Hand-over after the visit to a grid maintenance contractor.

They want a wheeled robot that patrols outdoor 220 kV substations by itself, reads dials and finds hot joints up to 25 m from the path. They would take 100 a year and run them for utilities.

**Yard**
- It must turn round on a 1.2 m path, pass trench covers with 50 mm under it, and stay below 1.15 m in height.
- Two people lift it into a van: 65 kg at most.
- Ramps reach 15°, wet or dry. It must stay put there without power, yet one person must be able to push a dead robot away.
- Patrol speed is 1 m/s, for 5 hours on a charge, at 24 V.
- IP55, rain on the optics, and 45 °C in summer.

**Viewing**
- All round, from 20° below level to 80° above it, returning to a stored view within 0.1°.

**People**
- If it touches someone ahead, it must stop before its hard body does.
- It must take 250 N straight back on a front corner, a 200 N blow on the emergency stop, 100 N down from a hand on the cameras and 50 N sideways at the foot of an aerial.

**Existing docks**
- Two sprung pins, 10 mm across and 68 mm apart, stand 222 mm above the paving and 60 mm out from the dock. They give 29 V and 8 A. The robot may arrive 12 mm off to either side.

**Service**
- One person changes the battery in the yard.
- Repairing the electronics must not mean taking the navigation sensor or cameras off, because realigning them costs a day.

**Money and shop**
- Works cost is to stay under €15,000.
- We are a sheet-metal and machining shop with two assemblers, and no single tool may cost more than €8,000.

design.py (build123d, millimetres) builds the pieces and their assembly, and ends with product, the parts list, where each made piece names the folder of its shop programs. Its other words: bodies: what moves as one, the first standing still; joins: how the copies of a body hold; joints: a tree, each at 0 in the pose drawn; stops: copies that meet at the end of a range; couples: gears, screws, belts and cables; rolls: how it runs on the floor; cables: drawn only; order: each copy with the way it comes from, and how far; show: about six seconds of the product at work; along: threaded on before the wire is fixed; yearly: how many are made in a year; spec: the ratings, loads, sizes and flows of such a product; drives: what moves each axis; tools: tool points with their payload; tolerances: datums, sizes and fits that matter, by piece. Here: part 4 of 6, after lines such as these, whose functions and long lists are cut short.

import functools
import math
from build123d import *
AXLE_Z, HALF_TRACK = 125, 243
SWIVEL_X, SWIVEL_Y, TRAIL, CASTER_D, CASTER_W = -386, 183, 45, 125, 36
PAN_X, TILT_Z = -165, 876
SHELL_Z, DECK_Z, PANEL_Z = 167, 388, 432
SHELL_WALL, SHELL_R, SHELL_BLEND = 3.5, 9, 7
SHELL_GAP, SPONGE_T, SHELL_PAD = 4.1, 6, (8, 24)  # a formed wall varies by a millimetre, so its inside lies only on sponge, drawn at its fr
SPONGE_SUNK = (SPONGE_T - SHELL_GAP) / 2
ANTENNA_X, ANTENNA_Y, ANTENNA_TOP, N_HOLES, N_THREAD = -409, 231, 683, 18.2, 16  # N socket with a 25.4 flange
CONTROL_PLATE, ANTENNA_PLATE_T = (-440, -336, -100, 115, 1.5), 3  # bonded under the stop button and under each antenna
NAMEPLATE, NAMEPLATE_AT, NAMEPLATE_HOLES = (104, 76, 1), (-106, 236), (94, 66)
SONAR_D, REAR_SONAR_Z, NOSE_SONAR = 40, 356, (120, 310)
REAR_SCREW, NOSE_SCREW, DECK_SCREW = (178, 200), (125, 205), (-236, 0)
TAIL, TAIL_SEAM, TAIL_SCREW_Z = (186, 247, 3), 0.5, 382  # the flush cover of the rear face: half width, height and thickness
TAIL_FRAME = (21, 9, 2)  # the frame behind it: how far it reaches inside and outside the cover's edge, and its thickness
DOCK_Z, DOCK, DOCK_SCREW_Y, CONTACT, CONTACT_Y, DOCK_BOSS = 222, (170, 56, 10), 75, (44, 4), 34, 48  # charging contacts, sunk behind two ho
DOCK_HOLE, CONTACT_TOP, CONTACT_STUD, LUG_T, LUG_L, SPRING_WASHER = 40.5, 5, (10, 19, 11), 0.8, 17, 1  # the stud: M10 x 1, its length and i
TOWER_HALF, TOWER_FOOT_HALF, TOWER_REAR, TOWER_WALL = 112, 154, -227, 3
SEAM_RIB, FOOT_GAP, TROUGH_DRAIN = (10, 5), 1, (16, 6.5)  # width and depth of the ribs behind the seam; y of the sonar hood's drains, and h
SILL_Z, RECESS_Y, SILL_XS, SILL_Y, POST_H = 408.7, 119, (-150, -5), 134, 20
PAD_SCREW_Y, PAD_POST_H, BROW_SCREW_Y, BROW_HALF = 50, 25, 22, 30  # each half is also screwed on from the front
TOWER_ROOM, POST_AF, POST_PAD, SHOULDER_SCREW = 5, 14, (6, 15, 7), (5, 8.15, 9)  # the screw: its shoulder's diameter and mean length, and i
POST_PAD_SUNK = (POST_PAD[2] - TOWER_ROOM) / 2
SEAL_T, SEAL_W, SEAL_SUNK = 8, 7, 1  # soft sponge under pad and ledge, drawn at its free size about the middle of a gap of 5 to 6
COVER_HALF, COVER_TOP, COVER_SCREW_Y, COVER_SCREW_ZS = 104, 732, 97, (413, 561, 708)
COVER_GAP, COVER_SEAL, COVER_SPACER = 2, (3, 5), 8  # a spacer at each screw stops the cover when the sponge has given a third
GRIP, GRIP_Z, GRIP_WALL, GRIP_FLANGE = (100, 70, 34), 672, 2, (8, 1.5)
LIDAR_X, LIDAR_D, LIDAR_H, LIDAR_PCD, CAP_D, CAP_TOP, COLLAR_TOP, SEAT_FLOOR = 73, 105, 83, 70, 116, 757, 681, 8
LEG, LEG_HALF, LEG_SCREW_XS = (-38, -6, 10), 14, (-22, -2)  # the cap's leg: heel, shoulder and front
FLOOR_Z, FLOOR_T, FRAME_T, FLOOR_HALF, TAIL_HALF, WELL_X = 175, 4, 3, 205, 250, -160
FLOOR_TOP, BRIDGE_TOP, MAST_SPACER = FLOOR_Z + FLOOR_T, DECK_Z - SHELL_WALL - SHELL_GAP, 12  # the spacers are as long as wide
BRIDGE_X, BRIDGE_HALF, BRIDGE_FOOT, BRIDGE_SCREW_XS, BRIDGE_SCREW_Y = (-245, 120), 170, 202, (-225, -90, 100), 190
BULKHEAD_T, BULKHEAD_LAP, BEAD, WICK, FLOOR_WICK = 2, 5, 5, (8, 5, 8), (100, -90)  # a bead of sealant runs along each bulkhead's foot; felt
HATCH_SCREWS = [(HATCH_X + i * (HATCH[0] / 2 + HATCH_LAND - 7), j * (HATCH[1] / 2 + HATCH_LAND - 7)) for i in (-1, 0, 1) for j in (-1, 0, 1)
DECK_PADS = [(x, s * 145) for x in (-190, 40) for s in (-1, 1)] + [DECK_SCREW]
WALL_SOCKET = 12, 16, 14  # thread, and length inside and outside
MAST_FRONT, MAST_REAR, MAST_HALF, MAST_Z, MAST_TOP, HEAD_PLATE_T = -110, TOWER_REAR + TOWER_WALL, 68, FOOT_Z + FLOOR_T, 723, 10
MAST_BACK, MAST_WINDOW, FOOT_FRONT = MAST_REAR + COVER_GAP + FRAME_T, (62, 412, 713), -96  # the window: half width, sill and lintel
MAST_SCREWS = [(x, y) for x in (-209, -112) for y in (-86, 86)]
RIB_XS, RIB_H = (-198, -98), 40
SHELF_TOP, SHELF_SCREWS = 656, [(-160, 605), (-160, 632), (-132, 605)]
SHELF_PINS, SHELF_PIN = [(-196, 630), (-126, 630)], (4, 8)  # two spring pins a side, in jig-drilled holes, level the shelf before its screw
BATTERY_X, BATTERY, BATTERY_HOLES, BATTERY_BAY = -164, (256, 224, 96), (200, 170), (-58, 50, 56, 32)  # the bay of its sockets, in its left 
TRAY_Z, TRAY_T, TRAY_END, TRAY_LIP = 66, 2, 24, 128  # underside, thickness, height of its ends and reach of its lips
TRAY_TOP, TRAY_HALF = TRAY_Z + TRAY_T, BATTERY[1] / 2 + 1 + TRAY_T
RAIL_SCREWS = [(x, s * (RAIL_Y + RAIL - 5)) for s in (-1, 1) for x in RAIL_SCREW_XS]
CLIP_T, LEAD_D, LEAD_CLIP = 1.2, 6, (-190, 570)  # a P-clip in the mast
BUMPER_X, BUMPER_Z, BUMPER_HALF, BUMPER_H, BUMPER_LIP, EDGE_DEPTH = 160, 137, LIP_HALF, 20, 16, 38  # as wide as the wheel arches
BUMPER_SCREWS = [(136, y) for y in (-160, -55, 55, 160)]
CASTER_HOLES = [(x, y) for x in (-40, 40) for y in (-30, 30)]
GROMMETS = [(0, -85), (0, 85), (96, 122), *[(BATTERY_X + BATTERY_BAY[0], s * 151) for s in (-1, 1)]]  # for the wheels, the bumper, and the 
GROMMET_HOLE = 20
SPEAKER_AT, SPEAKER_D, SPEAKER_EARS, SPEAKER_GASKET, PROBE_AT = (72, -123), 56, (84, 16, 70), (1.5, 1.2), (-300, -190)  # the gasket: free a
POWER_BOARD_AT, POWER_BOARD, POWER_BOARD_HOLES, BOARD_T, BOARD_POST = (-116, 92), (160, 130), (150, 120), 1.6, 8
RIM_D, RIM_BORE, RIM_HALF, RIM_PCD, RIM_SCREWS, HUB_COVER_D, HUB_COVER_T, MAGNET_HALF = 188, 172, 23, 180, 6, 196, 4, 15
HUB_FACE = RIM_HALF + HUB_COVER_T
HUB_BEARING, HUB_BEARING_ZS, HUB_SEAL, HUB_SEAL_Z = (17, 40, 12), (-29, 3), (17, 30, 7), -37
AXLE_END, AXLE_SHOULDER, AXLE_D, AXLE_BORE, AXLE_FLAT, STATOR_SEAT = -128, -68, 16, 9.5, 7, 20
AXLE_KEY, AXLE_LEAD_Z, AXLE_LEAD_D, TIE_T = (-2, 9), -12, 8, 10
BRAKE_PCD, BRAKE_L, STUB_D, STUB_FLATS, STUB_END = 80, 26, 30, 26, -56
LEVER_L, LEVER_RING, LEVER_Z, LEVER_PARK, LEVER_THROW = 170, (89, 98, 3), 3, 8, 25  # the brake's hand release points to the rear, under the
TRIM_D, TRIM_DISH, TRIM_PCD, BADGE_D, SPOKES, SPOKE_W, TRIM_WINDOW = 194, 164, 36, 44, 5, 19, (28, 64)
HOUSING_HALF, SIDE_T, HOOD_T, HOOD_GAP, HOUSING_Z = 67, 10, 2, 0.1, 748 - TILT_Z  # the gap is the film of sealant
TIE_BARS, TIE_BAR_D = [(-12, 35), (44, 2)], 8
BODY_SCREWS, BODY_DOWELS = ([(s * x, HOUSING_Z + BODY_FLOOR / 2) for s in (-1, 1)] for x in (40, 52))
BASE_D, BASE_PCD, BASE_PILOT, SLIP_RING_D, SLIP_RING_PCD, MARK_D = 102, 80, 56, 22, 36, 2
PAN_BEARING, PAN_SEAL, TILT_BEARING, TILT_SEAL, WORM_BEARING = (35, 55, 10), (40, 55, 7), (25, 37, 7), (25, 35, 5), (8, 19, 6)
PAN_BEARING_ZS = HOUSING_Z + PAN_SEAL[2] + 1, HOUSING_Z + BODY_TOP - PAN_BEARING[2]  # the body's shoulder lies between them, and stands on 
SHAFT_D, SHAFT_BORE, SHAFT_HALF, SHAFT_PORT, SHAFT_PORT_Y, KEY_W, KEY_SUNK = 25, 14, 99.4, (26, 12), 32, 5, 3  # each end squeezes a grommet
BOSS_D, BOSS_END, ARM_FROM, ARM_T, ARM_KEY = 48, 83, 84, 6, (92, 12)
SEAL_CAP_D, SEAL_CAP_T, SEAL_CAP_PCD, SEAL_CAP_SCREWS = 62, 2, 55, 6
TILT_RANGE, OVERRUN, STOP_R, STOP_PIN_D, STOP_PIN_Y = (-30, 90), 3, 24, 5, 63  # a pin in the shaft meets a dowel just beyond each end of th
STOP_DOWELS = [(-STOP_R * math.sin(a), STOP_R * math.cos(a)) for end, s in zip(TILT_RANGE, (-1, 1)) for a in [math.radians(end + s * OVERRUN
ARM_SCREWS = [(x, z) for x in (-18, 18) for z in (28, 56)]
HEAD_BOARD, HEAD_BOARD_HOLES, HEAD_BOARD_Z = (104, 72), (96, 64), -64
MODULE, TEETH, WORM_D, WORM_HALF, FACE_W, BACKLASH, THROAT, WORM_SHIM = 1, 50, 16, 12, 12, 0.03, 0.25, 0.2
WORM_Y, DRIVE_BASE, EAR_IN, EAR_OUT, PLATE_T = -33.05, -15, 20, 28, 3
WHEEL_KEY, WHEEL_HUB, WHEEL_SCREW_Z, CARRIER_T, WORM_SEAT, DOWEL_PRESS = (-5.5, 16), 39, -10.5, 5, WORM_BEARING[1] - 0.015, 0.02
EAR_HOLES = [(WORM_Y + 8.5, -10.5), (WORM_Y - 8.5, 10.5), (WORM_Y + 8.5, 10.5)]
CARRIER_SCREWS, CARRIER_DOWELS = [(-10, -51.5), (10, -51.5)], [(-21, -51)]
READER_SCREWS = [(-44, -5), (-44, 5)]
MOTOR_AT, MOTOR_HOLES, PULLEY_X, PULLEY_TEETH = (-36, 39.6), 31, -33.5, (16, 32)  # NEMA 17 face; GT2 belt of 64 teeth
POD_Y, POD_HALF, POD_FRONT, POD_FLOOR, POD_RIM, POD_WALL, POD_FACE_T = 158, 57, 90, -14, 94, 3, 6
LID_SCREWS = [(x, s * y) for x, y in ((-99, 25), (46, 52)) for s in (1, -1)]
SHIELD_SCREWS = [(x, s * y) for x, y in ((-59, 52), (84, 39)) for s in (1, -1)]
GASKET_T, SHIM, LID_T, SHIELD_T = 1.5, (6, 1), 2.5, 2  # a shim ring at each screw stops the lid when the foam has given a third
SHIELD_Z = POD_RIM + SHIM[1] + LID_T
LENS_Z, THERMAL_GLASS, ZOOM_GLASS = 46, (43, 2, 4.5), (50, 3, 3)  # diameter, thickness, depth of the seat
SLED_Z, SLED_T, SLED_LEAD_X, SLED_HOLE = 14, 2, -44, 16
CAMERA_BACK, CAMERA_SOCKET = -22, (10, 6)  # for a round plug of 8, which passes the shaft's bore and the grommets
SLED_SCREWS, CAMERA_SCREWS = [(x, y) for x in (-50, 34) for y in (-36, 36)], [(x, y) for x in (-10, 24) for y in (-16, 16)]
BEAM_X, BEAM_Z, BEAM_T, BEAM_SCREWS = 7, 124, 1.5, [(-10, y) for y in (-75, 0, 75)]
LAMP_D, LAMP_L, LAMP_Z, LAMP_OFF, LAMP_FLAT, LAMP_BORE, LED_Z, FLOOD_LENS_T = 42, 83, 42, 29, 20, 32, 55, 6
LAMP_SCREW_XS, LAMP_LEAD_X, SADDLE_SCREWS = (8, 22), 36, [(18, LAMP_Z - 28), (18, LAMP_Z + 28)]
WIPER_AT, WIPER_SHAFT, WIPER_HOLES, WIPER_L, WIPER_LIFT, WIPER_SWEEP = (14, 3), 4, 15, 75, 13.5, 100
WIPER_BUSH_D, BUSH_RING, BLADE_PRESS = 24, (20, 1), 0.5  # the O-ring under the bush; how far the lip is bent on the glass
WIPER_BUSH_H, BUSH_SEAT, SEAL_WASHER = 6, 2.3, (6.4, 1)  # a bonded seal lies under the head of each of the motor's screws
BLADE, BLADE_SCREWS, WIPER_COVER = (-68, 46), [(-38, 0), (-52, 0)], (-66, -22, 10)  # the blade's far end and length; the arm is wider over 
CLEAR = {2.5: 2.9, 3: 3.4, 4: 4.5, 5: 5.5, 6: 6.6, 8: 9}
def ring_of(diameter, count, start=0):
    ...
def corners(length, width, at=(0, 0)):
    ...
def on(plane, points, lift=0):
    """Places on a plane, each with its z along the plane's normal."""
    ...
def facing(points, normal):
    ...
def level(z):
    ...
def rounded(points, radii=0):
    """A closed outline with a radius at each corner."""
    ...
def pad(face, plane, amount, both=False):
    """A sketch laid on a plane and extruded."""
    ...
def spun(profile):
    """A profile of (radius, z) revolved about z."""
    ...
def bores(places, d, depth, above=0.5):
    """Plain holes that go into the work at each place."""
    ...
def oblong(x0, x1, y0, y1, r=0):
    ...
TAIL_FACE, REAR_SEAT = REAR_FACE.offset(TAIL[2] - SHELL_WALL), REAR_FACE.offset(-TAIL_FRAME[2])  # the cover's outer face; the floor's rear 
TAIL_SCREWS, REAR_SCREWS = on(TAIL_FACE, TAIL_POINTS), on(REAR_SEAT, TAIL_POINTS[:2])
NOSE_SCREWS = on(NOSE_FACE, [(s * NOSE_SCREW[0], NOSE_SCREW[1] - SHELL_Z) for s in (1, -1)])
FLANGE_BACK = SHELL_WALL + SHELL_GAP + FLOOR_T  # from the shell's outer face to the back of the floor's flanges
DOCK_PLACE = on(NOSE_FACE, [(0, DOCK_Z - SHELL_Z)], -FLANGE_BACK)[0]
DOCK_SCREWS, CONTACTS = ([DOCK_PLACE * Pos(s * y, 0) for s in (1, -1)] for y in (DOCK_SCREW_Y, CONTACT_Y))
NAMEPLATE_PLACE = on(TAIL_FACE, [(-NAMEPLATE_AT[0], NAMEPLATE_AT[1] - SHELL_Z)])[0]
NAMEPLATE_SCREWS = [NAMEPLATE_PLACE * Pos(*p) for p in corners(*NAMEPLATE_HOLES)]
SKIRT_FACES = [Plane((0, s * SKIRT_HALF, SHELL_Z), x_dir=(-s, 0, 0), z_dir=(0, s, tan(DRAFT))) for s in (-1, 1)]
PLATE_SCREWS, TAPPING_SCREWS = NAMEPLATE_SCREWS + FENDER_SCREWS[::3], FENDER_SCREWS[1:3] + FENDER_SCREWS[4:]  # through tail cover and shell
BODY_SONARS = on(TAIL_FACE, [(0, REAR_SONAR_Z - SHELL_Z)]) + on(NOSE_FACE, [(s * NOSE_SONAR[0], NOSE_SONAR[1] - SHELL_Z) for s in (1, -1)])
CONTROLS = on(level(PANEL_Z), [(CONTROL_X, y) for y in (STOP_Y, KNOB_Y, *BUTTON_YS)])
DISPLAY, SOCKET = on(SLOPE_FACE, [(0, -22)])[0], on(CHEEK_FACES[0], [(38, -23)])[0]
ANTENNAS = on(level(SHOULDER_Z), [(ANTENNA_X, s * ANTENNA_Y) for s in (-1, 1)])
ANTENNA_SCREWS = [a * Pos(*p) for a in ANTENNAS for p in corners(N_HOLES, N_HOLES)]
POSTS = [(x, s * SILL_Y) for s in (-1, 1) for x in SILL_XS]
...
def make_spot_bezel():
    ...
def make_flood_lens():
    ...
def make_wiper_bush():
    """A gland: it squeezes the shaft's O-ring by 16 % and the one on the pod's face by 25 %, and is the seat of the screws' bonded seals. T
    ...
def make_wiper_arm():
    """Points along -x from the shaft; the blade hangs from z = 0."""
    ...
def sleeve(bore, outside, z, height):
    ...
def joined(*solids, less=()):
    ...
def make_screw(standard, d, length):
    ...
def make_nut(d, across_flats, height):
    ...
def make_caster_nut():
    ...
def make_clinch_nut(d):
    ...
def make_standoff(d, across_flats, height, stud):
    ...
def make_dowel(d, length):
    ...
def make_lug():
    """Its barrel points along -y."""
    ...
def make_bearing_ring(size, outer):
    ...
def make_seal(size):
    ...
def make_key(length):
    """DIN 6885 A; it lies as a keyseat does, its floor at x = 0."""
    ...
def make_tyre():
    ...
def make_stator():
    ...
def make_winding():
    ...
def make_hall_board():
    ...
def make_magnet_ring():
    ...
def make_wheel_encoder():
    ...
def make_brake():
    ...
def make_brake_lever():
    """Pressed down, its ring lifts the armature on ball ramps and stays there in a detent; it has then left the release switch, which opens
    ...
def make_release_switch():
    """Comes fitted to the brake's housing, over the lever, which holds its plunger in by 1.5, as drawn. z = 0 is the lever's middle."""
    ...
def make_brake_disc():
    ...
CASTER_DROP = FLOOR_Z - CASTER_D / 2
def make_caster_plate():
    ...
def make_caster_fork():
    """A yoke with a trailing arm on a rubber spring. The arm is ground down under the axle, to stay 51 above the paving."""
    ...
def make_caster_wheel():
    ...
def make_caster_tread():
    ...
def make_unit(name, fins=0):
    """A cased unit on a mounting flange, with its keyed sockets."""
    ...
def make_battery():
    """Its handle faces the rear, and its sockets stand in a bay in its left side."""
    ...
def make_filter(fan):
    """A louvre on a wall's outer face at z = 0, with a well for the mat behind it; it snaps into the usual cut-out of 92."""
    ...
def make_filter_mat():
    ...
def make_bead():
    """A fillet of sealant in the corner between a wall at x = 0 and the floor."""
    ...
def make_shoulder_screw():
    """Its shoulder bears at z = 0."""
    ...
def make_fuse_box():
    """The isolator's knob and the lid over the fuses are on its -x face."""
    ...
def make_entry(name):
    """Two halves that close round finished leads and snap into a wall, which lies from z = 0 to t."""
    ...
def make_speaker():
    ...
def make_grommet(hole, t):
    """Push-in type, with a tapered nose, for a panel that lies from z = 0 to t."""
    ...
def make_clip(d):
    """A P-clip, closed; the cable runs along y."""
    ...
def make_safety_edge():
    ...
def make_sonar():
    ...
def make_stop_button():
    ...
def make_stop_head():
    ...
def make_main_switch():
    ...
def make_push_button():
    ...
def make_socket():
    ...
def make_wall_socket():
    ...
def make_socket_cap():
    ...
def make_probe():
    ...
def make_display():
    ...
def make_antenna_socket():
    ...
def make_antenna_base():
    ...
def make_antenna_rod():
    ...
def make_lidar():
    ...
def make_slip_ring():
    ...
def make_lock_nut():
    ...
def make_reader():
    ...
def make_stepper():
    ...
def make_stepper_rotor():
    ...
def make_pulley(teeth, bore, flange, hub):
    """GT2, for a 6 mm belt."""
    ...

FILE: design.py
def make_belt():
    """Drawn in the drive's y and z, without its teeth."""
    with BuildPart() as belt:
        for grow, mode in ((0.35, Mode.ADD), (-0.25, Mode.SUBTRACT)):
            (a, ra), (b, rb) = (Vector(WORM_Y, 0), PULLEY_TEETH[1] / math.pi + grow), (Vector(MOTOR_AT), PULLEY_TEETH[0] / math.pi + grow)
            way = (b - a).normalized()
            left, right = (way.rotate(Axis.Z, s * math.degrees(math.acos((ra - rb) / (b - a).length))) for s in (1, -1))
            loop = Wire([Edge.make_three_point_arc(a + left * ra, a - way * ra, a + right * ra), Edge.make_line(a + right * ra, b + right * rb),
                         Edge.make_three_point_arc(b + right * rb, b + way * rb, b + left * rb), Edge.make_line(b + left * rb, a + left * ra)])
            add(pad(Face(loop), Plane.XY, 6), mode=mode)
    return belt.part


def make_camera(width, front, lens):
    height = LENS_Z - SLED_Z - SLED_T
    axis = Pos(0, 0, height) * Rot(0, 90, 0)
    return joined(pad(oblong(CAMERA_BACK, front, -width / 2, width / 2, 2), Plane.XY, 2 * height), axis * sleeve(0, CAMERA_SOCKET[0], CAMERA_BACK - CAMERA_SOCKET[1], CAMERA_SOCKET[1]),
                  axis * spun([(0, front), (lens / 2, front), (lens / 2, 82), (lens / 2 - 3, 82), (lens / 2 - 3, 80), (0, 81.5)]),
                  less=bores([Pos(*p) * FLIP for p in CAMERA_SCREWS], 3, 6))


def make_wiper_motor():
    return joined(sleeve(0, 20, -50, 50), less=bores([Pos()], WIPER_SHAFT + 0.1, 8) + bores(on(Plane.XY, [(s * WIPER_HOLES / 2, 0) for s in (1, -1)]), 2.5, 5))


def make_wiper_shaft():
    return joined(sleeve(0, WIPER_SHAFT - 0.02, -7.9, 31.4), less=[pad(oblong(-3, 3, -3, -1.5), level(12), 12)])


def make_wiper_blade():
    section = rounded([(-3, 0), (-3, -8), (-0.8, -9), (-0.3, -WIPER_LIFT - BLADE_PRESS), (0.3, -WIPER_LIFT - BLADE_PRESS), (0.8, -9), (3, -8), (3, 0)])
    return joined(pad(section, Plane.YZ.offset(BLADE[0]), BLADE[1]), less=bores(on(Plane.XY, BLADE_SCREWS), 2.5, 6))


def make_o_ring(bore, cord):
    with BuildPart() as ring:
        Torus((bore + cord) / 2, cord / 2)
    return ring.part


# ================================================================ Where each copy goes
def each(frames, *places):
    return [f * p for f in frames for p in places]


def raised(places, by):
    return [p * Pos(0, 0, by) for p in places]


def behind(places, by):
    """The places of nuts, that far behind the screws' places."""
    return [p * Pos(0, 0, -by) * FLIP for p in places]


def keyed(z, radius, turn=0):
    return Pos(0, 0, z) * Rot(0, 0, turn) * Pos(radius - KEY_SUNK, 0, 0)


def meshing(drive, wheel):
    """The worm's place, turned so that its groove takes the nearest tooth."""
    x = (drive.inverse() * wheel).x_axis.direction
    tooth = (math.degrees(math.atan2(x.Y, x.X)) + 90 + 180 / TEETH) % (360 / TEETH) - 180 / TEETH
    return drive * Plane((0, WORM_Y, 0), x_dir=(0, 1, 0), z_dir=(1, 0, 0)).location * Rot(0, 0, -TEETH * tooth)


HERE = [Pos()]
SPINDLE = Pos(PAN_X, 0, TILT_Z)
SHAFT = CRADLE * Plane((0, 0, 0), x_dir=(0, 0, -1), z_dir=(0, 1, 0)).location
DRIVES = [HEAD * plane.location for plane in DRIVE_PLANES]
WORM_WHEELS = [SPINDLE * Pos(0, 0, DRIVE_PLANES[0].origin.Z), SHAFT * Pos(0, 0, DRIVE_PLANES[1].origin.Y)]
WORMS = [meshing(d, w) for d, w in zip(DRIVES, WORM_WHEELS)]
STEPPERS = each(DRIVES, Plane((-EAR_OUT, *MOTOR_AT), x_dir=(0, 0, 1), z_dir=(-1, 0, 0)).location)
WORM_PULLEYS, MOTOR_PULLEYS = each(WORMS, Pos(0, 0, PULLEY_X) * FLIP), raised(STEPPERS, -PULLEY_X - EAR_OUT)
SET_SCREW = lambda top: facing([(top, 0, 12)], (1, 0, 0))[0]
ARMS = [CRADLE * Plane((0, s * (POD_Y - POD_HALF), 0), x_dir=(s, 0, 0), z_dir=(0, -s, 0)).location for s in (-1, 1)]
LAMPS = [p * Plane((0, s * (POD_HALF + LAMP_OFF), LAMP_Z), x_dir=(0, -s, 0), z_dir=(1, 0, 0)).location for p, s in zip(PODS, (-1, 1))]
SADDLES = [p * Plane((0, s * POD_HALF, LAMP_Z), x_dir=(1, 0, 0), z_dir=(0, s, 0)).location for p, s in zip(PODS, (-1, 1))]
WIPER = PODS[1] * on(POD_FACE, [WIPER_AT])[0]
WIPER_ARM = WIPER * Pos(0, 0, WIPER_LIFT)
CASTER_AXLES = each(CASTERS, Pos(-TRAIL, 0, -CASTER_DROP) * Rot(90, 0, 0))
LIDAR = Pos(LIDAR_X, 0, SHELF_TOP)
SONARS = BODY_SONARS + HOOD_SONARS
BOARD_POSTS = POWER_POSTS + each([HEAD], *sideways(corners(*HEAD_BOARD_HOLES, (0, HEAD_BOARD_Z)), -HOUSING_HALF, -1))
SEAL_CAPS = [HEAD * Plane((0, s * (HOUSING_HALF + SIDE_T), 0), x_dir=(1, 0, 0), z_dir=(0, s, 0)).location for s in (-1, 1)]
LEVERS = [w * Pos(0, 0, AXLE_SHOULDER) * Rot(0, 0, turn) for w, turn in zip(WHEELS, (180 - LEVER_PARK, LEVER_PARK))]
FLANGE_PADS = raised(REAR_SCREWS + NOSE_SCREWS, -SHELL_WALL - SHELL_GAP - SPONGE_SUNK)
STUD_ENDS = behind(CONTACTS, CONTACT_STUD[1] + CONTACT[1] - CONTACT_TOP)
POST_ENDS = [p for k in (0, 1) for p in raised(on(level(BRIDGE_TOP), POSTS[2 * k:2 * k + 2]), POST_H) + raised([PAD_POSTS[k]], PAD_POST_H)]
WIPER_SEATS = each([WIPER], *on(level(BUSH_SEAT), [(s * WIPER_HOLES / 2, 0) for s in (1, -1)]))
PROBE = Pos(*PROBE_AT, FLOOR_Z) * FLIP
CASTER_BOLTS = each(CASTERS, *[Pos(*p, FLOOR_T) for p in CASTER_HOLES])
BEAM_HOLES = each([CRADLE], *facing([(*p, SHIELD_Z) for p in BEAM_SCREWS], (0, 0, -1)))

AT = {
    "Lower shell": HERE, "Fender nose right": HERE, "Fender nose left": HERE, "Tower right": HERE, "Tower left": HERE, "Rear cover": HERE, "Lidar cap": HERE, "Floor": HERE, "Tray": HERE, "Bridge": HERE,
    "Mast": HERE, "Mast foot": HERE, "Head plate": HERE, "Lidar shelf": HERE, "Bumper rail": HERE, "Bridge rib": [Plane.YZ.offset(x).location for x in RIB_XS], "Axle tie": [Pos(0, 0, AXLE_Z - AXLE_FLAT - TIE_T)],
    "Pad seal": [Pos(PAN_X, 0, MAST_TOP + HEAD_PLATE_T - SEAL_SUNK)], "Ledge seal": [Pos(0, 0, SHELF_TOP - SEAL_SUNK)], "Control plate": [Pos(0, 0, PANEL_Z - SHELL_WALL - CONTROL_PLATE[4])],
    "Antenna plate": behind(ANTENNAS[:1], SHELL_WALL) + raised(ANTENNAS[1:], -SHELL_WALL - ANTENNA_PLATE_T), "Plate nut": behind(NAMEPLATE_SCREWS, TAIL[2]) + behind(PLATE_SCREWS[4:], SHELL_WALL), "Pad post": PAD_POSTS, "Lead clip": [MAST_CLIP],
    "Frame grommet": [SHELF_LEAD], **{name: [row[0]] for name, row in ENTRIES.items()}, "Rear bulkhead": HERE, "Front bulkhead": HERE, "Mast frame": HERE,
    "Rail right": HERE, "Rail left": HERE, "Ballast": HERE, "Tail cover": [TAIL_FACE.offset(-TAIL[2]).location], "Tail frame": [TAIL_FACE.offset(-TAIL[2] - TAIL_FRAME[2]).location],
    "Battery": [Pos(BATTERY_X, 0, TRAY_TOP)], "Drain wick": WICKS, "Shelf pin": raised(SHELF_SIDE_PINS, 1 - SHELF_PIN[1]),
    "Hatch": [Pos(0, 0, BRIDGE_TOP + COVER_GAP)], "Hatch seal": [Pos(0, 0, BRIDGE_TOP + (COVER_GAP - COVER_SEAL[0]) / 2)], "Hatch spacer": on(level(BRIDGE_TOP), HATCH_SCREWS),
    "Filter fan": FILTERS[:1], "Outlet filter": FILTERS[1:], "Fan mat": FILTERS[:1], "Outlet mat": FILTERS[1:],
    "Coax socket": list(WALL_SOCKETS.values())[:2], "Wall socket": list(WALL_SOCKETS.values())[2:], "Wall nut": behind(WALL_SOCKETS.values(), BULKHEAD_T),
    "Shoulder screw": POST_ENDS, "Post pad": raised(POST_ENDS + raised(BROW_SCREWS, -TOWER_WALL - TOWER_ROOM), -POST_PAD_SUNK), "Grip cup": on(Plane.YZ.offset(MAST_REAR), [(0, GRIP_Z)]),
    "Bulkhead seal": [Pos(x + s * BULKHEAD_T, 0, FLOOR_TOP) * Rot(0, 0, 90 - 90 * s) for x, s in zip(BRIDGE_X, (-1, 1))], "Cover seal": [Plane.YZ.offset(MAST_REAR + (COVER_GAP - COVER_SEAL[0]) / 2).location],
    "Shell pad": FLANGE_PADS + on(level(BRIDGE_TOP), DECK_PADS, -SPONGE_SUNK) + on(level(SHELF_TOP), LEDGE_POINTS, -SPONGE_SUNK), "Deck seal": [Pos(0, 0, z - SPONGE_SUNK) for z in (BRIDGE_TOP, DECK_Z)],
    "Mast spacer": on(level(BRIDGE_TOP), MAST_SCREWS), "Cover spacer": raised(COVER_SCREWS, -TOWER_WALL - COVER_GAP), "Fuse box": [FUSE_BOX_PLACE],
    **{name: [Plane.XZ.offset(-SEAM_RIB[0] / 2).location] for name in ("Seam rib", "Pad rib", "Rib seal")},
    "Fin cheek": [Plane.XZ.offset(y).location for y in (COVER_HALF + 0.5, -COVER_HALF - 0.5 - TOWER_WALL)],
    "Corner gasket": CORNER_PANELS, "Corner panel": raised(CORNER_PANELS, 1), "Nameplate": [NAMEPLATE_PLACE], "Lidar seat": [LIDAR],
    "Fender plate": [SKIRT_FACES[0].location, SKIRT_FACES[1].location * Pos(0, 0, NAMEPLATE[2]) * Rot(0, 180, 0)],
    "Lidar": raised([LIDAR], SEAT_FLOOR), "Lidar window": raised([LIDAR], SEAT_FLOOR), "Cap insert": facing([(x, 0, SHELF_TOP) for x in LEG_SCREW_XS], (0, 0, -1)),
    "Safety edge": [Pos(BUMPER_X, 0, BUMPER_Z)], "Dock block": [DOCK_PLACE], "Dock contact": raised(CONTACTS, CONTACT_TOP - CONTACT[1]),
    "Contact nut": behind(CONTACTS, DOCK[2]), "Contact lug": STUD_ENDS, "Contact washer": raised(STUD_ENDS, LUG_T),
    "Sonar": SONARS, "Sonar nut": behind(BODY_SONARS[:1], TAIL[2]) + behind(BODY_SONARS[1:], SHELL_WALL) + behind(HOOD_SONARS, TOWER_WALL),
    "Stop button": CONTROLS[:1], "Stop head": CONTROLS[:1], "Main switch": CONTROLS[1:2], "Start button": CONTROLS[2:3], "Reset button": CONTROLS[3:],
    "Control nut": behind(CONTROLS[:2], SHELL_WALL + CONTROL_PLATE[4]) + behind(CONTROLS[2:], SHELL_WALL),
    "Display": [DISPLAY], "Service socket": [SOCKET], "Socket cap": [Pos(-320, -170, DECK_Z)], "Weather probe": [PROBE], "Socket nut": behind([SOCKET], SHELL_WALL) + behind([PROBE], FLOOR_T),
    "Antenna socket": ANTENNAS, "Antenna base": ANTENNAS, "Antenna rod": ANTENNAS, "Antenna nut": behind(ANTENNA_SCREWS, SHELL_WALL + ANTENNA_PLATE_T),
    "Tower post": on(level(BRIDGE_TOP), POSTS), "Board post": BOARD_POSTS, "Speaker": [SPEAKER], "Speaker gasket": raised([SPEAKER], -sum(SPEAKER_GASKET) / 2),
    "Grommet": on(level(FLOOR_Z), GROMMETS),
    "Power board": [Pos(*POWER_BOARD_AT, FLOOR_TOP + BOARD_POST)], "Head board": [HEAD * Plane((0, HOUSING_HALF - BOARD_POST, HEAD_BOARD_Z), x_dir=(1, 0, 0), z_dir=(0, -1, 0)).location],
    **{name: on(plane, [unit[0]]) for name, (plane, unit) in UNITS.items()},
    **{name: WHEELS for name in ("Axle", "Rim", "Inner cover", "Outer cover", "Axle block", "Tyre", "Stator", "Winding", "Hall board", "Magnet ring")},
    "Axle sleeve": each(WHEELS, *facing([(0, -AXLE_LEAD_D / 2, AXLE_LEAD_Z)], (0, -1, 0))), "Trim disc": raised(WHEELS, HUB_FACE), "Badge": raised(WHEELS, HUB_FACE + 3),
    **{f"Hub bearing {ring}": each(WHEELS, *[Pos(0, 0, z) for z in HUB_BEARING_ZS]) for ring in ("inner", "outer")},
    "Hub seal": raised(WHEELS, HUB_SEAL_Z), "Stator key": each(WHEELS, keyed(AXLE_KEY[0], STATOR_SEAT / 2, -90)), "Wheel encoder": raised(WHEELS, HUB_BEARING_ZS[1] + HUB_BEARING[2]),
    "Encoder magnet": raised(WHEELS, 21), "Brake": raised(WHEELS, AXLE_SHOULDER), "Brake disc": raised(WHEELS, AXLE_SHOULDER), "Brake lever": LEVERS,
    "Release switch": [p * turn for p, turn in zip(raised(LEVERS, LEVER_Z + LEVER_RING[2] / 2), (FLIP, Rot()))],
    "Caster plate": CASTERS, "Caster fork": CASTERS, "Caster wheel": CASTER_AXLES, "Caster tread": CASTER_AXLES, "Caster nut": behind(CASTER_BOLTS, 4 + FLOOR_T),
    "Pan spindle": [SPINDLE], "Slip ring": [Pos(PAN_X, 0, MAST_TOP + HEAD_PLATE_T - 3)], "Lock nut": raised(WORM_WHEELS[:1], 10),
    **{name: [HEAD] for name in ("Pan body", "Hood", "Drive side plate", "Board side plate")},
    **{f"Pan bearing {ring}": [HEAD * Pos(0, 0, z) for z in PAN_BEARING_ZS] for ring in ("inner", "outer")},
    **{f"Tilt bearing {ring}": each([HEAD], *[p for s in (-1, 1) for p in sideways([(0, 0)], HOUSING_HALF + 1, s)]) for ring in ("inner", "outer")},
    **{f"Worm bearing {ring}": each(DRIVES, *[p for s, shim in ((-1, 0), (1, WORM_SHIM)) for p in ear_places([(WORM_Y, 0)], EAR_OUT - WORM_BEARING[2] - shim, s)]) for ring in ("inner", "outer")},
    "Pan seal": [HEAD * Pos(0, 0, HOUSING_Z + 0.5)], "Tilt seal": each([HEAD], *[p * FLIP for s in (-1, 1) for p in sideways([(0, 0)], BOSS_END - 0.5, s)]),
    "Seal cap": SEAL_CAPS, "Tie bar": each([HEAD], *sideways(TIE_BARS, 0, 1)), "Side dowel": each([HEAD], *[p for s in (-1, 1) for p in sideways(BODY_DOWELS, HOUSING_HALF - 7, s)]),
    "Stop pin": each([SHAFT], *facing([(-SHAFT_BORE / 2, 0, STOP_PIN_Y)], (-1, 0, 0))), "Stop dowel": each([HEAD], *sideways(STOP_DOWELS, -HOUSING_HALF - 6, -1)),
    "Worm shim": each(DRIVES, *ear_places([(WORM_Y, 0)], EAR_OUT - WORM_SHIM, 1)), "Tilt shaft": [SHAFT], "Worm wheel": WORM_WHEELS, "Worm": WORMS, "Worm carrier": DRIVES, "Encoder reader": DRIVES,
    "Wheel key": each(WORM_WHEELS, keyed(WHEEL_KEY[0], SHAFT_D / 2)), "Arm key": [SHAFT * keyed(s * ARM_KEY[0], SHAFT_D / 2) for s in (-1, 1)], "Encoder ring": raised(WORM_WHEELS, FACE_W / 2),
    "End plate": each(DRIVES, Plane.YZ.offset(EAR_OUT).location), "Motor plate": each(DRIVES, Plane.YZ.offset(-EAR_OUT - PLATE_T).location), "Belt": each(DRIVES, Plane.YZ.offset(PULLEY_X - 7.5).location),
    "Stepper": STEPPERS, "Stepper rotor": STEPPERS, "Worm pulley": WORM_PULLEYS, "Motor pulley": MOTOR_PULLEYS, "Carrier dowel": each(DRIVES, *on(level(DRIVE_BASE - 5), CARRIER_DOWELS)),
    "Tilt arm": ARMS, "Pod grommet": raised(ARMS, -POD_WALL), "Sled grommet": each(PODS, Pos(SLED_LEAD_X, 0, SLED_Z)), "Lead sleeve": each(SADDLES, Pos(LAMP_LEAD_X, 0, -POD_WALL - 1) * FLIP),
    "Thermal pod": PODS[:1], "Zoom pod": PODS[1:], "Pod gasket": raised(PODS, POD_RIM), "Pod lid": raised(PODS, POD_RIM + SHIM[1]), "Camera sled": raised(PODS, SLED_Z),
    "Lid shim": each(PODS, *on(level(POD_RIM), LID_SCREWS + SHIELD_SCREWS)), "Bush O-ring": raised([WIPER], 0.375 * BUSH_RING[1]),
    "Thermal imager": raised(PODS[:1], SLED_Z + SLED_T), "Zoom camera": raised(PODS[1:], SLED_Z + SLED_T),
    "Thermal window": each(PODS[:1], *on(POD_FACE, [(0, LENS_Z)], -THERMAL_GLASS[2])), "Zoom window": each(PODS[1:], *on(POD_FACE, [(0, LENS_Z)], -ZOOM_GLASS[2])),
    "Sun shield": raised([CRADLE], SHIELD_Z), "Shield beam": [CRADLE], "Lamp body": LAMPS, "Lamp saddle": SADDLES, "LED module": raised(LAMPS, LED_Z),
    "Flood lens": raised(LAMPS[:1], LAMP_L - 3), "Spot bezel": raised(LAMPS[1:], LAMP_L - 3), "Spot lens": raised(LAMPS[1:], LAMP_L - 5),

    "Wiper motor": raised([WIPER], -POD_FACE_T), "Wiper shaft": raised([WIPER], -POD_FACE_T), "Wiper bush": [WIPER], "Sealing washer": WIPER_SEATS,
    "Wiper O-ring": raised([WIPER], 1), "Wiper arm": [WIPER_ARM], "Wiper blade": [WIPER_ARM],
}

# name: standard, thread, length, places. Every machine screw gets medium thread locker, which also seals the holes that go through.
SCREWS = {
    "Block screw": ("ISO4762", 8, 20, raised(each(WHEELS, *BLOCK_TOP_SCREWS), FLOOR_T)),
    "Clamp screw": ("ISO4762", 6, 20, raised(each(WHEELS, *BLOCK_CAP_SCREWS), TIE_T + 0.5)),
    "Brake screw": ("ISO4762", 5, 35, each(WHEELS, *on(level(AXLE_SHOULDER + BRAKE_L), ring_of(BRAKE_PCD, 3, 90)))),
    "Hub screw": ("ISO10642", 4, 12, each(WHEELS, *[turn * p for turn in (FLIP, Rot()) for p in on(level(HUB_FACE), ring_of(RIM_PCD, RIM_SCREWS))])),
    "Trim screw": ("ISO10642", 3, 8, each(WHEELS, *on(level(HUB_FACE + 3), ring_of(TRIM_PCD, 3)))),
    "Caster screw": ("ISO4762", 8, 20, CASTER_BOLTS),
    "Bridge screw": ("ISO4762", 5, 10, behind(on(level(FLOOR_Z), BRIDGE_SCREWS), 0)),
    "Bumper screw": ("ISO4762", 5, 10, behind(on(level(FLOOR_Z), BUMPER_SCREWS), FRAME_T)),
    "Rail screw": ("ISO10642", 4, 12, on(level(FLOOR_TOP), RAIL_SCREWS)),
    "Ballast screw": ("ISO10642", 5, 12, BALLAST_SCREWS),
    "Tray screw": ("ISO4762", 5, 12, raised(TRAY_SCREWS, TRAY_T)),
    "Tail screw": ("ISO7380", 4, 8, TAIL_SCREWS[2:]),
    "Deck screw": ("ISO10642", 4, 16, on(level(DECK_Z), [DECK_SCREW])),
    "Hatch screw": ("ISO7380", 4, 12, on(level(BRIDGE_TOP + COVER_GAP + FRAME_T), HATCH_SCREWS)),
    "Clip screw": ("ISO7380", 4, 8, raised([CLIP_SCREW], 2 * CLIP_T)),
    "Battery screw": ("ISO7380", 5, 8, BATTERY_SCREWS),
    "Unit screw": ("ISO4762", 4, 10, [p for n in FLOOR_UNITS + MAST_UNITS for p in raised(UNIT_HOLES[n], UNITS[n][1][3])] + FUSE_BOX_SCREWS),
    "Speaker screw": ("ISO4762", 4, 12, on(level(FLOOR_TOP + SPEAKER_GASKET[1] + 3), SPEAKER_HOLES)),
    "Board screw": ("ISO7380", 3, 6, raised(BOARD_POSTS, BOARD_POST + BOARD_T)),
    "Mast screw": ("ISO4762", 5, 25, on(level(MAST_Z), MAST_SCREWS)),
    "Shelf screw": ("ISO4762", 5, 10, SHELF_SIDE_SCREWS),
    "Shell screw": ("ISO7380", 4, 16, TAIL_SCREWS[:2] + NOSE_SCREWS),
    "Dock screw": ("ISO4762", 4, 16, behind(DOCK_SCREWS, DOCK[2])),
    "Contact screw": ("ISO4762", 4, 8, raised(STUD_ENDS, LUG_T + SPRING_WASHER)),
    "Plate screw": ("ISO7380", 3, 8, raised(PLATE_SCREWS, NAMEPLATE[2])),
    "Nose screw": ("TAPPING", 2.9, 9.5, raised(TAPPING_SCREWS, NAMEPLATE[2])),
    "Antenna screw": ("ISO7380", 3, 12, raised(ANTENNA_SCREWS, 2)),
    "Tower screw": ("ISO7380", 4, 16, raised(BROW_SCREWS, 0.08)),
    "Ledge screw": ("ISO7380", 4, 16, raised(LEDGE_SCREWS, 0.08)),
    "Cover screw": ("ISO7380", 4, 12, COVER_SCREWS),
    "Lidar screw": ("ISO4762", 4, 16, behind(on(level(SHELF_TOP), LIDAR_SCREWS), FRAME_T)),
    "Leg screw": ("ISO4762", 4, 10, raised(AT["Cap insert"], FRAME_T)),
    "Base screw": ("ISO4762", 6, 20, behind([Pos(PAN_X + x, y, MAST_TOP) for x, y in ring_of(BASE_PCD, 4, 45)], 0)),
    "Slip ring screw": ("ISO4762", 3, 8, behind(each(AT["Slip ring"], *[Pos(*p) for p in ring_of(SLIP_RING_PCD, 3)]), 2.4)),
    "Wheel set screw": ("ISO4026", 4, 5, each(WORM_WHEELS, *facing([(WHEEL_HUB / 2, 0, WHEEL_SCREW_Z)], (1, 0, 0)))),
    "Reader screw": ("ISO4762", 3, 8, each(DRIVES, *on(level(DRIVE_BASE + 3), READER_SCREWS))),
    "Carrier screw": ("ISO4762", 4, 10, each(DRIVES, *on(level(DRIVE_BASE + CARRIER_T), CARRIER_SCREWS))),
    "End plate screw": ("ISO7380", 3, 8, each(DRIVES, *ear_places(EAR_HOLES[:2], EAR_OUT + PLATE_T, 1))),
    "Motor plate screw": ("ISO7380", 3, 8, each(DRIVES, *ear_places(EAR_HOLES, EAR_OUT + PLATE_T, -1))),
    "Stepper screw": ("ISO7380", 3, 6, each(STEPPERS, *on(level(PLATE_T), corners(MOTOR_HOLES, MOTOR_HOLES)))),
    "Worm pulley screw": ("ISO4026", 3, 5, each(WORM_PULLEYS, SET_SCREW(8.5))),
    "Motor pulley screw": ("ISO4026", 3, 4, each(MOTOR_PULLEYS, SET_SCREW(6))),
    "Side screw": ("ISO10642", 4, 20, each([HEAD], *[p for s in (-1, 1) for p in sideways(BODY_SCREWS, HOUSING_HALF + SIDE_T, s)])),
    "Hood screw": ("ISO10642", 3, 8, each([HEAD], *hood_screws(-1), *hood_screws(1))),
    "Seal cap screw": ("ISO7380", 3, 8, each(SEAL_CAPS, *on(level(SEAL_CAP_T), ring_of(SEAL_CAP_PCD, SEAL_CAP_SCREWS)))),
    "Tie screw": ("ISO7380", 3, 16, each([HEAD], *[p for s in (-1, 1) for p in sideways(TIE_BARS, HOUSING_HALF + SIDE_T, s)])),
    "Arm screw": ("ISO10642", 4, 12, each(ARMS, *on(level(ARM_T), ARM_SCREWS))),
    "Arm set screw": ("ISO4026", 4, 8, each(ARMS, *facing([(0, KEY_SUNK - KEY_W - SHAFT_D / 2 - 8, POD_Y - POD_HALF - ARM_KEY[0])], (0, -1, 0)))),
    "Camera screw": ("ISO7380", 3, 6, behind(each(PODS, *on(level(SLED_Z), CAMERA_SCREWS)), 0)),
    "Sled screw": ("ISO4762", 3, 8, each(PODS, *on(level(SLED_Z + SLED_T), SLED_SCREWS))),
    "Lid screw": ("ISO10642", 3, 10, each(PODS, *on(level(SHIELD_Z), LID_SCREWS))),
    "Shield screw": ("ISO7380", 3, 12, each([CRADLE], *on(level(SHIELD_Z + SHIELD_T), SHIELD_HOLES))),
    "Beam screw": ("ISO7380", 3, 6, BEAM_HOLES),
    "Lamp screw": ("ISO10642", 4, 16, each(SADDLES, *[Pos(x, 0) * FLIP for x in LAMP_SCREW_XS])),
    "Saddle screw": ("ISO7380", 4, 10, each(SADDLES, *on(level(PLATE_T), [(x, z - LAMP_Z) for x, z in SADDLE_SCREWS]))),
    "Wiper motor screw": ("ISO4762", 2.5, 12, raised(WIPER_SEATS, SEAL_WASHER[1])),
    "Wiper set screw": ("ISO4026", 3, 6, each([WIPER_ARM], *facing([(0, -7.5, -2)], (0, -1, 0)))),
    "Blade screw": ("ISO4762", 2.5, 8, each([WIPER_ARM], *on(level(4), BLADE_SCREWS))),
}
# name: thread, the sheet that they are pressed into, places
CLINCH_NUTS = {
    "Floor nut M5": (5, "Floor", on(level(FLOOR_TOP), BUMPER_SCREWS)),
    "Floor nut M4": (4, "Floor", behind(FLOOR_UNIT_HOLES, FLOOR_T) + behind(REAR_SCREWS + NOSE_SCREWS, FLANGE_BACK) + raised(DOCK_SCREWS, FLOOR_T)),
    "Floor nut M3": (3, "Floor", behind(POWER_POSTS, FLOOR_T)),
    "Bridge nut M5": (5, "Bridge", on(level(FLOOR_TOP + FRAME_T), BRIDGE_SCREWS) + behind(on(level(BRIDGE_TOP), MAST_SCREWS), FRAME_T)),
    "Bridge nut M4": (4, "Bridge", behind(on(level(BRIDGE_TOP), POSTS + HATCH_SCREWS + [DECK_SCREW]), FRAME_T)),
    "Mast nut M5": (5, "Mast", behind(SHELF_SIDE_SCREWS, 2 * FRAME_T)),
    "Mast nut M4": (4, "Mast", behind(MAST_UNIT_HOLES + PAD_POSTS + [CLIP_SCREW], FRAME_T)),
    "Frame nut": (4, "Mast frame", behind(COVER_SCREWS, MAST_BACK - TOWER_REAR)),
    "Shelf nut": (4, "Lidar shelf", behind(BROW_SCREWS, TOWER_WALL + TOWER_ROOM + FRAME_T) + behind(on(level(SHELF_TOP), LEDGE_POINTS), FRAME_T)),
    "Tail nut": (4, "Tail frame", behind(TAIL_SCREWS[2:], TAIL[2] + TAIL_FRAME[2])),
    "Beam nut": (3, "Shield beam", behind(BEAM_HOLES, SHIELD_T + BEAM_T)),
}
AT.update({name: row[-1] for name, row in {**SCREWS, **CLINCH_NUTS}.items()})


def placed(name, piece=None):
    """All copies of a piece; screws and clinch nuts come from their tables."""
    piece = piece or (make_screw(*SCREWS[name][:3]) if name in SCREWS else make_clinch_nut(CLINCH_NUTS[name][0]))
    return [place * piece for place in AT[name]]


if __name__ == "__main__":
    assembly = Compound(children=[
        *placed("Lower shell", make_lower_shell()),  # Lower shell
        *placed("Fender nose right", make_fender_nose_right()),  # Fender nose right
        *placed("Fender nose left", make_fender_nose_left()),  # Fender nose left
        *placed("Tower right", make_tower_right()),  # Tower right
        *placed("Tower left", make_tower_left()),  # Tower left
        *placed("Rear cover", make_rear_cover()),  # Rear cover
        *placed("Lidar cap", make_lidar_cap()),  # Lidar cap
        *placed("Floor", make_floor()),  # Floor
        *placed("Tray", make_tray()),  # Tray
        *placed("Bridge", make_bridge()),  # Bridge
        *placed("Mast", make_mast()),  # Mast
        *placed("Mast foot", make_mast_foot()),  # Mast foot
        *placed("Head plate", make_head_plate()),  # Head plate
        *placed("Lidar shelf", make_lidar_shelf()),  # Lidar shelf
        *placed("Bumper rail", make_bumper_rail()),  # Bumper rail
        *placed("Bridge rib", make_bridge_rib()),  # Bridge rib
        *placed("Rear bulkhead", make_rear_bulkhead()),  # Rear bulkhead
        *placed("Front bulkhead", make_front_bulkhead()),  # Front bulkhead
        *placed("Bulkhead seal", make_bead()),  # Bulkhead seal
        *placed("Hatch", make_hatch()),  # Hatch
        *placed("Hatch seal", make_hatch_seal()),  # Hatch seal
        *placed("Hatch spacer", joined(sleeve(4.3, COVER_SPACER, 0, COVER_GAP))),  # Hatch spacer
        *placed("Tail cover", make_tail_cover()),  # Tail cover
        *placed("Tail frame", make_tail_frame()),  # Tail frame
        *placed("Filter fan", make_filter(True)),  # Filter fan
        *placed("Fan mat", make_filter_mat()),  # Fan mat
        *placed("Outlet filter", make_filter(False)),  # Outlet filter
        *placed("Outlet mat", make_filter_mat()),  # Outlet mat
        *placed("Drain wick", joined(wick_body())),  # Drain wick
        *placed("Mast frame", make_mast_frame()),  # Mast frame
        *placed("Rail right", make_rail_right()),  # Rail right
        *placed("Rail left", make_rail_left()),  # Rail left
        *placed("Ballast", make_ballast()),  # Ballast
        *placed("Grip cup", make_grip_cup()),  # Grip cup
        *placed("Post pad", make_post_pad()),  # Post pad
        *placed("Rib seal", make_rib_seal()),  # Rib seal
        *placed("Shelf pin", joined(sleeve(2.4, SHELF_PIN[0], 0, SHELF_PIN[1]))),  # Shelf pin
        *placed("Shell pad", make_shell_pad()),  # Shell pad
        *placed("Deck seal", make_deck_seal()),  # Deck seal
        *placed("Cover seal", make_cover_seal()),  # Cover seal
        *placed("Seam rib", make_seam_rib()),  # Seam rib
        *placed("Pad rib", make_pad_rib()),  # Pad rib
        *placed("Mast spacer", joined(sleeve(CLEAR[5], MAST_SPACER, 0, MAST_SPACER))),  # Mast spacer
        *placed("Cover spacer", joined(sleeve(4.3, COVER_SPACER, 0, COVER_GAP))),  # Cover spacer
        *placed("Wall socket", make_wall_socket()),  # Wall socket
        *placed("Coax socket", make_wall_socket()),  # Coax socket
        *placed("Wall nut", make_nut(WALL_SOCKET[0], 17, 3)),  # Wall nut
        *placed("Nose entry", make_entry("Nose entry")),  # Nose entry
        *placed("Riser entry", make_entry("Riser entry")),  # Riser entry
        *placed("Lidar entry", make_entry("Lidar entry")),  # Lidar entry
        *placed("Axle tie", make_axle_tie()),  # Axle tie
        *placed("Pad seal", make_pad_seal()),  # Pad seal
        *placed("Ledge seal", make_ledge_seal()),  # Ledge seal
        *placed("Control plate", make_control_plate()),  # Control plate
        *placed("Antenna plate", make_antenna_plate()),  # Antenna plate
        *placed("Plate nut", make_nut(3, 5.5, 2.4)),  # Plate nut
        *placed("Pad post", make_standoff(4, POST_AF, PAD_POST_H, 8)),  # Pad post
        *placed("Lead clip", make_clip(LEAD_D)),  # Lead clip
        *placed("Frame grommet", make_grommet(GROMMET_HOLE, FRAME_T)),  # Frame grommet
        *placed("Fin cheek", make_fin_cheek()),  # Fin cheek
        *placed("Corner gasket", make_corner_gasket()),  # Corner gasket
        *placed("Corner panel", make_corner_panel()),  # Corner panel
        *placed("Nameplate", make_nameplate()),  # Nameplate
        *placed("Lidar seat", make_lidar_seat()),  # Lidar seat
        *placed("Fender plate", make_fender_plate()),  # Fender plate
        *placed("Lidar", make_lidar()),  # Lidar
        *placed("Lidar window", joined(sleeve(LIDAR_D - 8, LIDAR_D, 17, 48))),  # Lidar window
        *placed("Cap insert", joined(sleeve(4, 5, -8, 8))),  # Cap insert
        *placed("Safety edge", make_safety_edge()),  # Safety edge
        *placed("Dock block", make_dock_block()),  # Dock block
        *placed("Dock contact", make_dock_contact()),  # Dock contact
        *placed("Contact nut", make_nut(CONTACT_STUD[0], 17, 5)),  # Contact nut
        *placed("Contact lug", make_lug()),  # Contact lug
        *placed("Contact washer", joined(sleeve(4.3, 9, 0, SPRING_WASHER))),  # Contact washer
        *placed("Sonar", make_sonar()),  # Sonar
        *placed("Sonar nut", make_nut(SONAR_D, 46, 5)),  # Sonar nut
        *placed("Stop button", make_stop_button()),  # Stop button
        *placed("Stop head", make_stop_head()),  # Stop head
        *placed("Main switch", make_main_switch()),  # Main switch
        *placed("Start button", make_push_button()),  # Start button
        *placed("Reset button", make_push_button()),  # Reset button
        *placed("Control nut", make_nut(22, 26, 4)),  # Control nut
        *placed("Display", make_display()),  # Display
        *placed("Service socket", make_socket()),  # Service socket
        *placed("Socket cap", make_socket_cap()),  # Socket cap
        *placed("Weather probe", make_probe()),  # Weather probe
        *placed("Socket nut", make_nut(N_THREAD, 19, 3)),  # Socket nut
        *placed("Antenna socket", make_antenna_socket()),  # Antenna socket
        *placed("Antenna base", make_antenna_base()),  # Antenna base
        *placed("Antenna rod", make_antenna_rod()),  # Antenna rod
        *placed("Antenna nut", make_nut(3, 5.5, 2.4)),  # Antenna nut
        *placed("Tower post", make_standoff(4, POST_AF, POST_H, 8)),  # Tower post
        *placed("Board post", make_standoff(3, 5.5, BOARD_POST, 6)),  # Board post
        *placed("Speaker", make_speaker()),  # Speaker
        *placed("Speaker gasket", make_speaker_gasket()),  # Speaker gasket
        *placed("Grommet", make_grommet(GROMMET_HOLE, FLOOR_T)),  # Grommet
        *placed("Power board", make_power_board()),  # Power board
        *placed("Head board", make_head_board()),  # Head board
        *placed("Battery", make_battery()),  # Battery
        *placed("Wheel drive", make_unit("Wheel drive", fins=12)),  # Wheel drive
        *placed("Inertial unit", make_unit("Inertial unit")),  # Inertial unit
        *placed("Contactor", make_unit("Contactor")),  # Contactor
        *placed("Fuse box", make_fuse_box()),  # Fuse box
        *placed("Computer", make_unit("Computer", fins=16)),  # Computer
        *placed("Radio", make_unit("Radio")),  # Radio
        *placed("Network switch", make_unit("Network switch")),  # Network switch
        *placed("Axle", make_axle()),  # Axle
        *placed("Rim", make_rim()),  # Rim
        *placed("Inner cover", make_inner_cover()),  # Inner cover
        *placed("Outer cover", make_outer_cover()),  # Outer cover
        *placed("Axle block", make_axle_block()),  # Axle block
        *placed("Tyre", make_tyre()),  # Tyre
        *placed("Stator", make_stator()),  # Stator
        *placed("Winding", make_winding()),  # Winding
        *placed("Hall board", make_hall_board()),  # Hall board
        *placed("Magnet ring", make_magnet_ring()),  # Magnet ring
        *placed("Axle sleeve", joined(sleeve(AXLE_LEAD_D - 1.2, AXLE_LEAD_D + 0.3, 0, 9))),  # Axle sleeve
        *placed("Trim disc", make_trim_disc()),  # Trim disc
        *placed("Badge", make_badge()),  # Badge
        *placed("Hub bearing inner", make_bearing_ring(HUB_BEARING, False)),  # Hub bearing inner
        *placed("Hub bearing outer", make_bearing_ring(HUB_BEARING, True)),  # Hub bearing outer
        *placed("Hub seal", make_seal(HUB_SEAL)),  # Hub seal
        *placed("Stator key", make_key(AXLE_KEY[1])),  # Stator key
        *placed("Wheel encoder", make_wheel_encoder()),  # Wheel encoder
        *placed("Encoder magnet", joined(sleeve(0, 6, 0, 3))),  # Encoder magnet
        *placed("Brake", make_brake()),  # Brake
        *placed("Brake disc", make_brake_disc()),  # Brake disc
        *placed("Brake lever", make_brake_lever()),  # Brake lever
        *placed("Release switch", make_release_switch()),  # Release switch
        *placed("Caster plate", make_caster_plate()),  # Caster plate
        *placed("Caster fork", make_caster_fork()),  # Caster fork
        *placed("Caster wheel", make_caster_wheel()),  # Caster wheel
        *placed("Caster tread", make_caster_tread()),  # Caster tread
        *placed("Caster nut", make_caster_nut()),  # Caster nut
        *placed("Pan spindle", make_pan_spindle()),  # Pan spindle
        *placed("Slip ring", make_slip_ring()),  # Slip ring
        *placed("Lock nut", make_lock_nut()),  # Lock nut
        *placed("Pan body", make_pan_body()),  # Pan body
        *placed("Hood", make_hood()),  # Hood
        *placed("Drive side plate", make_drive_side_plate()),  # Drive side plate
        *placed("Board side plate", make_board_side_plate()),  # Board side plate
        *placed("Pan bearing inner", make_bearing_ring(PAN_BEARING, False)),  # Pan bearing inner
        *placed("Pan bearing outer", make_bearing_ring(PAN_BEARING, True)),  # Pan bearing outer
        *placed("Tilt bearing inner", make_bearing_ring(TILT_BEARING, False)),  # Tilt bearing inner
        *placed("Tilt bearing outer", make_bearing_ring(TILT_BEARING, True)),  # Tilt bearing outer
        *placed("Worm bearing inner", make_bearing_ring(WORM_BEARING, False)),  # Worm bearing inner
        *placed("Worm bearing outer", make_bearing_ring(WORM_BEARING, True)),  # Worm bearing outer
        *placed("Pan seal", make_seal(PAN_SEAL)),  # Pan seal
        *placed("Tilt seal", make_seal(TILT_SEAL)),  # Tilt seal
        *placed("Seal cap", make_seal_cap()),  # Seal cap
        *placed("Tie bar", make_tie_bar()),  # Tie bar
        *placed("Side dowel", make_dowel(4, 12)),  # Side dowel
        *placed("Stop pin", make_dowel(STOP_PIN_D, 20)),  # Stop pin
        *placed("Stop dowel", make_dowel(STOP_PIN_D, 14)),  # Stop dowel
        *placed("Worm shim", joined(sleeve(13, 18.9, 0, WORM_SHIM))),  # Worm shim
        *placed("Tilt shaft", make_tilt_shaft()),  # Tilt shaft
        *placed("Worm wheel", make_worm_wheel()),  # Worm wheel

        *placed("Worm", make_worm()),  # Worm
        *placed("Worm carrier", make_worm_carrier()),  # Worm carrier
        *placed("Encoder reader", make_reader()),  # Encoder reader
        *placed("Wheel key", make_key(WHEEL_KEY[1])),  # Wheel key
        *placed("Arm key", make_key(ARM_KEY[1])),  # Arm key
        *placed("Encoder ring", joined(sleeve(SHAFT_D, 38, 0, 4))),  # Encoder ring
        *placed("End plate", make_end_plate()),  # End plate
        *placed("Motor plate", make_motor_plate()),  # Motor plate
        *placed("Belt", make_belt()),  # Belt
        *placed("Stepper", make_stepper()),  # Stepper
        *placed("Stepper rotor", make_stepper_rotor()),  # Stepper rotor
        *placed("Worm pulley", make_pulley(PULLEY_TEETH[1], WORM_BEARING[0], 24, 18)),  # Worm pulley
        *placed("Motor pulley", make_pulley(PULLEY_TEETH[0], 5, 13, 13)),  # Motor pulley
        *placed("Carrier dowel", make_dowel(3, 10)),  # Carrier dowel
        *placed("Tilt arm", make_tilt_arm()),  # Tilt arm
        *placed("Pod grommet", make_grommet(SHAFT_BORE, POD_WALL)),  # Pod grommet
        *placed("Sled grommet", make_grommet(SLED_HOLE, SLED_T)),  # Sled grommet
        *placed("Lead sleeve", joined(sleeve(3, 5.5, -22, 22))),  # Lead sleeve
        *placed("Thermal pod", make_thermal_pod()),  # Thermal pod
        *placed("Zoom pod", make_zoom_pod()),  # Zoom pod
        *placed("Pod gasket", make_pod_gasket()),  # Pod gasket
        *placed("Pod lid", make_pod_lid()),  # Pod lid
        *placed("Camera sled", make_camera_sled()),  # Camera sled
        *placed("Lid shim", joined(sleeve(3.1, SHIM[0], 0, SHIM[1]))),  # Lid shim
        *placed("Bush O-ring", make_o_ring(*BUSH_RING)),  # Bush O-ring
        *placed("Thermal imager", make_camera(60, 48, 40)),  # Thermal imager
        *placed("Zoom camera", make_camera(50, 70, 46)),  # Zoom camera
        *placed("Thermal window", joined(sleeve(0, THERMAL_GLASS[0], 0, THERMAL_GLASS[1]))),  # Thermal window
        *placed("Zoom window", joined(sleeve(0, ZOOM_GLASS[0], 0, ZOOM_GLASS[1]))),  # Zoom window
        *placed("Sun shield", make_sun_shield()),  # Sun shield
        *placed("Shield beam", make_shield_beam()),  # Shield beam
        *placed("Lamp body", make_lamp_body()),  # Lamp body
        *placed("Lamp saddle", make_lamp_saddle()),  # Lamp saddle
        *placed("LED module", joined(sleeve(0, LAMP_BORE - 0.2, 0, 20))),  # LED module
        *placed("Flood lens", make_flood_lens()),  # Flood lens
        *placed("Spot bezel", make_spot_bezel()),  # Spot bezel
        *placed("Spot lens", joined(sleeve(0, LAMP_BORE - 0.4, 0, 2))),  # Spot lens
        *placed("Wiper motor", make_wiper_motor()),  # Wiper motor
        *placed("Wiper shaft", make_wiper_shaft()),  # Wiper shaft
        *placed("Wiper bush", make_wiper_bush()),  # Wiper bush
        *placed("Sealing washer", joined(sleeve(2.5, SEAL_WASHER[0], 0, SEAL_WASHER[1]))),  # Sealing washer
        *placed("Wiper O-ring", make_o_ring(WIPER_SHAFT, 1.5)),  # Wiper O-ring
        *placed("Wiper arm", make_wiper_arm()),  # Wiper arm
        *placed("Wiper blade", make_wiper_blade()),  # Wiper blade
        *placed("Block screw"),  # Block screw
        *placed("Clamp screw"),  # Clamp screw
        *placed("Brake screw"),  # Brake screw
        *placed("Hub screw"),  # Hub screw
        *placed("Trim screw"),  # Trim screw
        *placed("Caster screw"),  # Caster screw
        *placed("Bridge screw"),  # Bridge screw
        *placed("Bumper screw"),  # Bumper screw
        *placed("Tray screw"),  # Tray screw
        *placed("Rail screw"),  # Rail screw
        *placed("Ballast screw"),  # Ballast screw
        *placed("Tail screw"),  # Tail screw
        *placed("Deck screw"),  # Deck screw
        *placed("Hatch screw"),  # Hatch screw
        *placed("Speaker screw"),  # Speaker screw
        *placed("Clip screw"),  # Clip screw
        *placed("Battery screw"),  # Battery screw
        *placed("Unit screw"),  # Unit screw
        *placed("Board screw"),  # Board screw
        *placed("Mast screw"),  # Mast screw
        *placed("Shelf screw"),  # Shelf screw
        *placed("Shell screw"),  # Shell screw
        *placed("Dock screw"),  # Dock screw
        *placed("Contact screw"),  # Contact screw
        *placed("Plate screw"),  # Plate screw
        *placed("Nose screw"),  # Nose screw
        *placed("Antenna screw"),  # Antenna screw
        *placed("Shoulder screw", make_shoulder_screw()),  # Shoulder screw
        *placed("Tower screw"),  # Tower screw
        *placed("Ledge screw"),  # Ledge screw
        *placed("Cover screw"),  # Cover screw
        *placed("Lidar screw"),  # Lidar screw
        *placed("Leg screw"),  # Leg screw
        *placed("Base screw"),  # Base screw
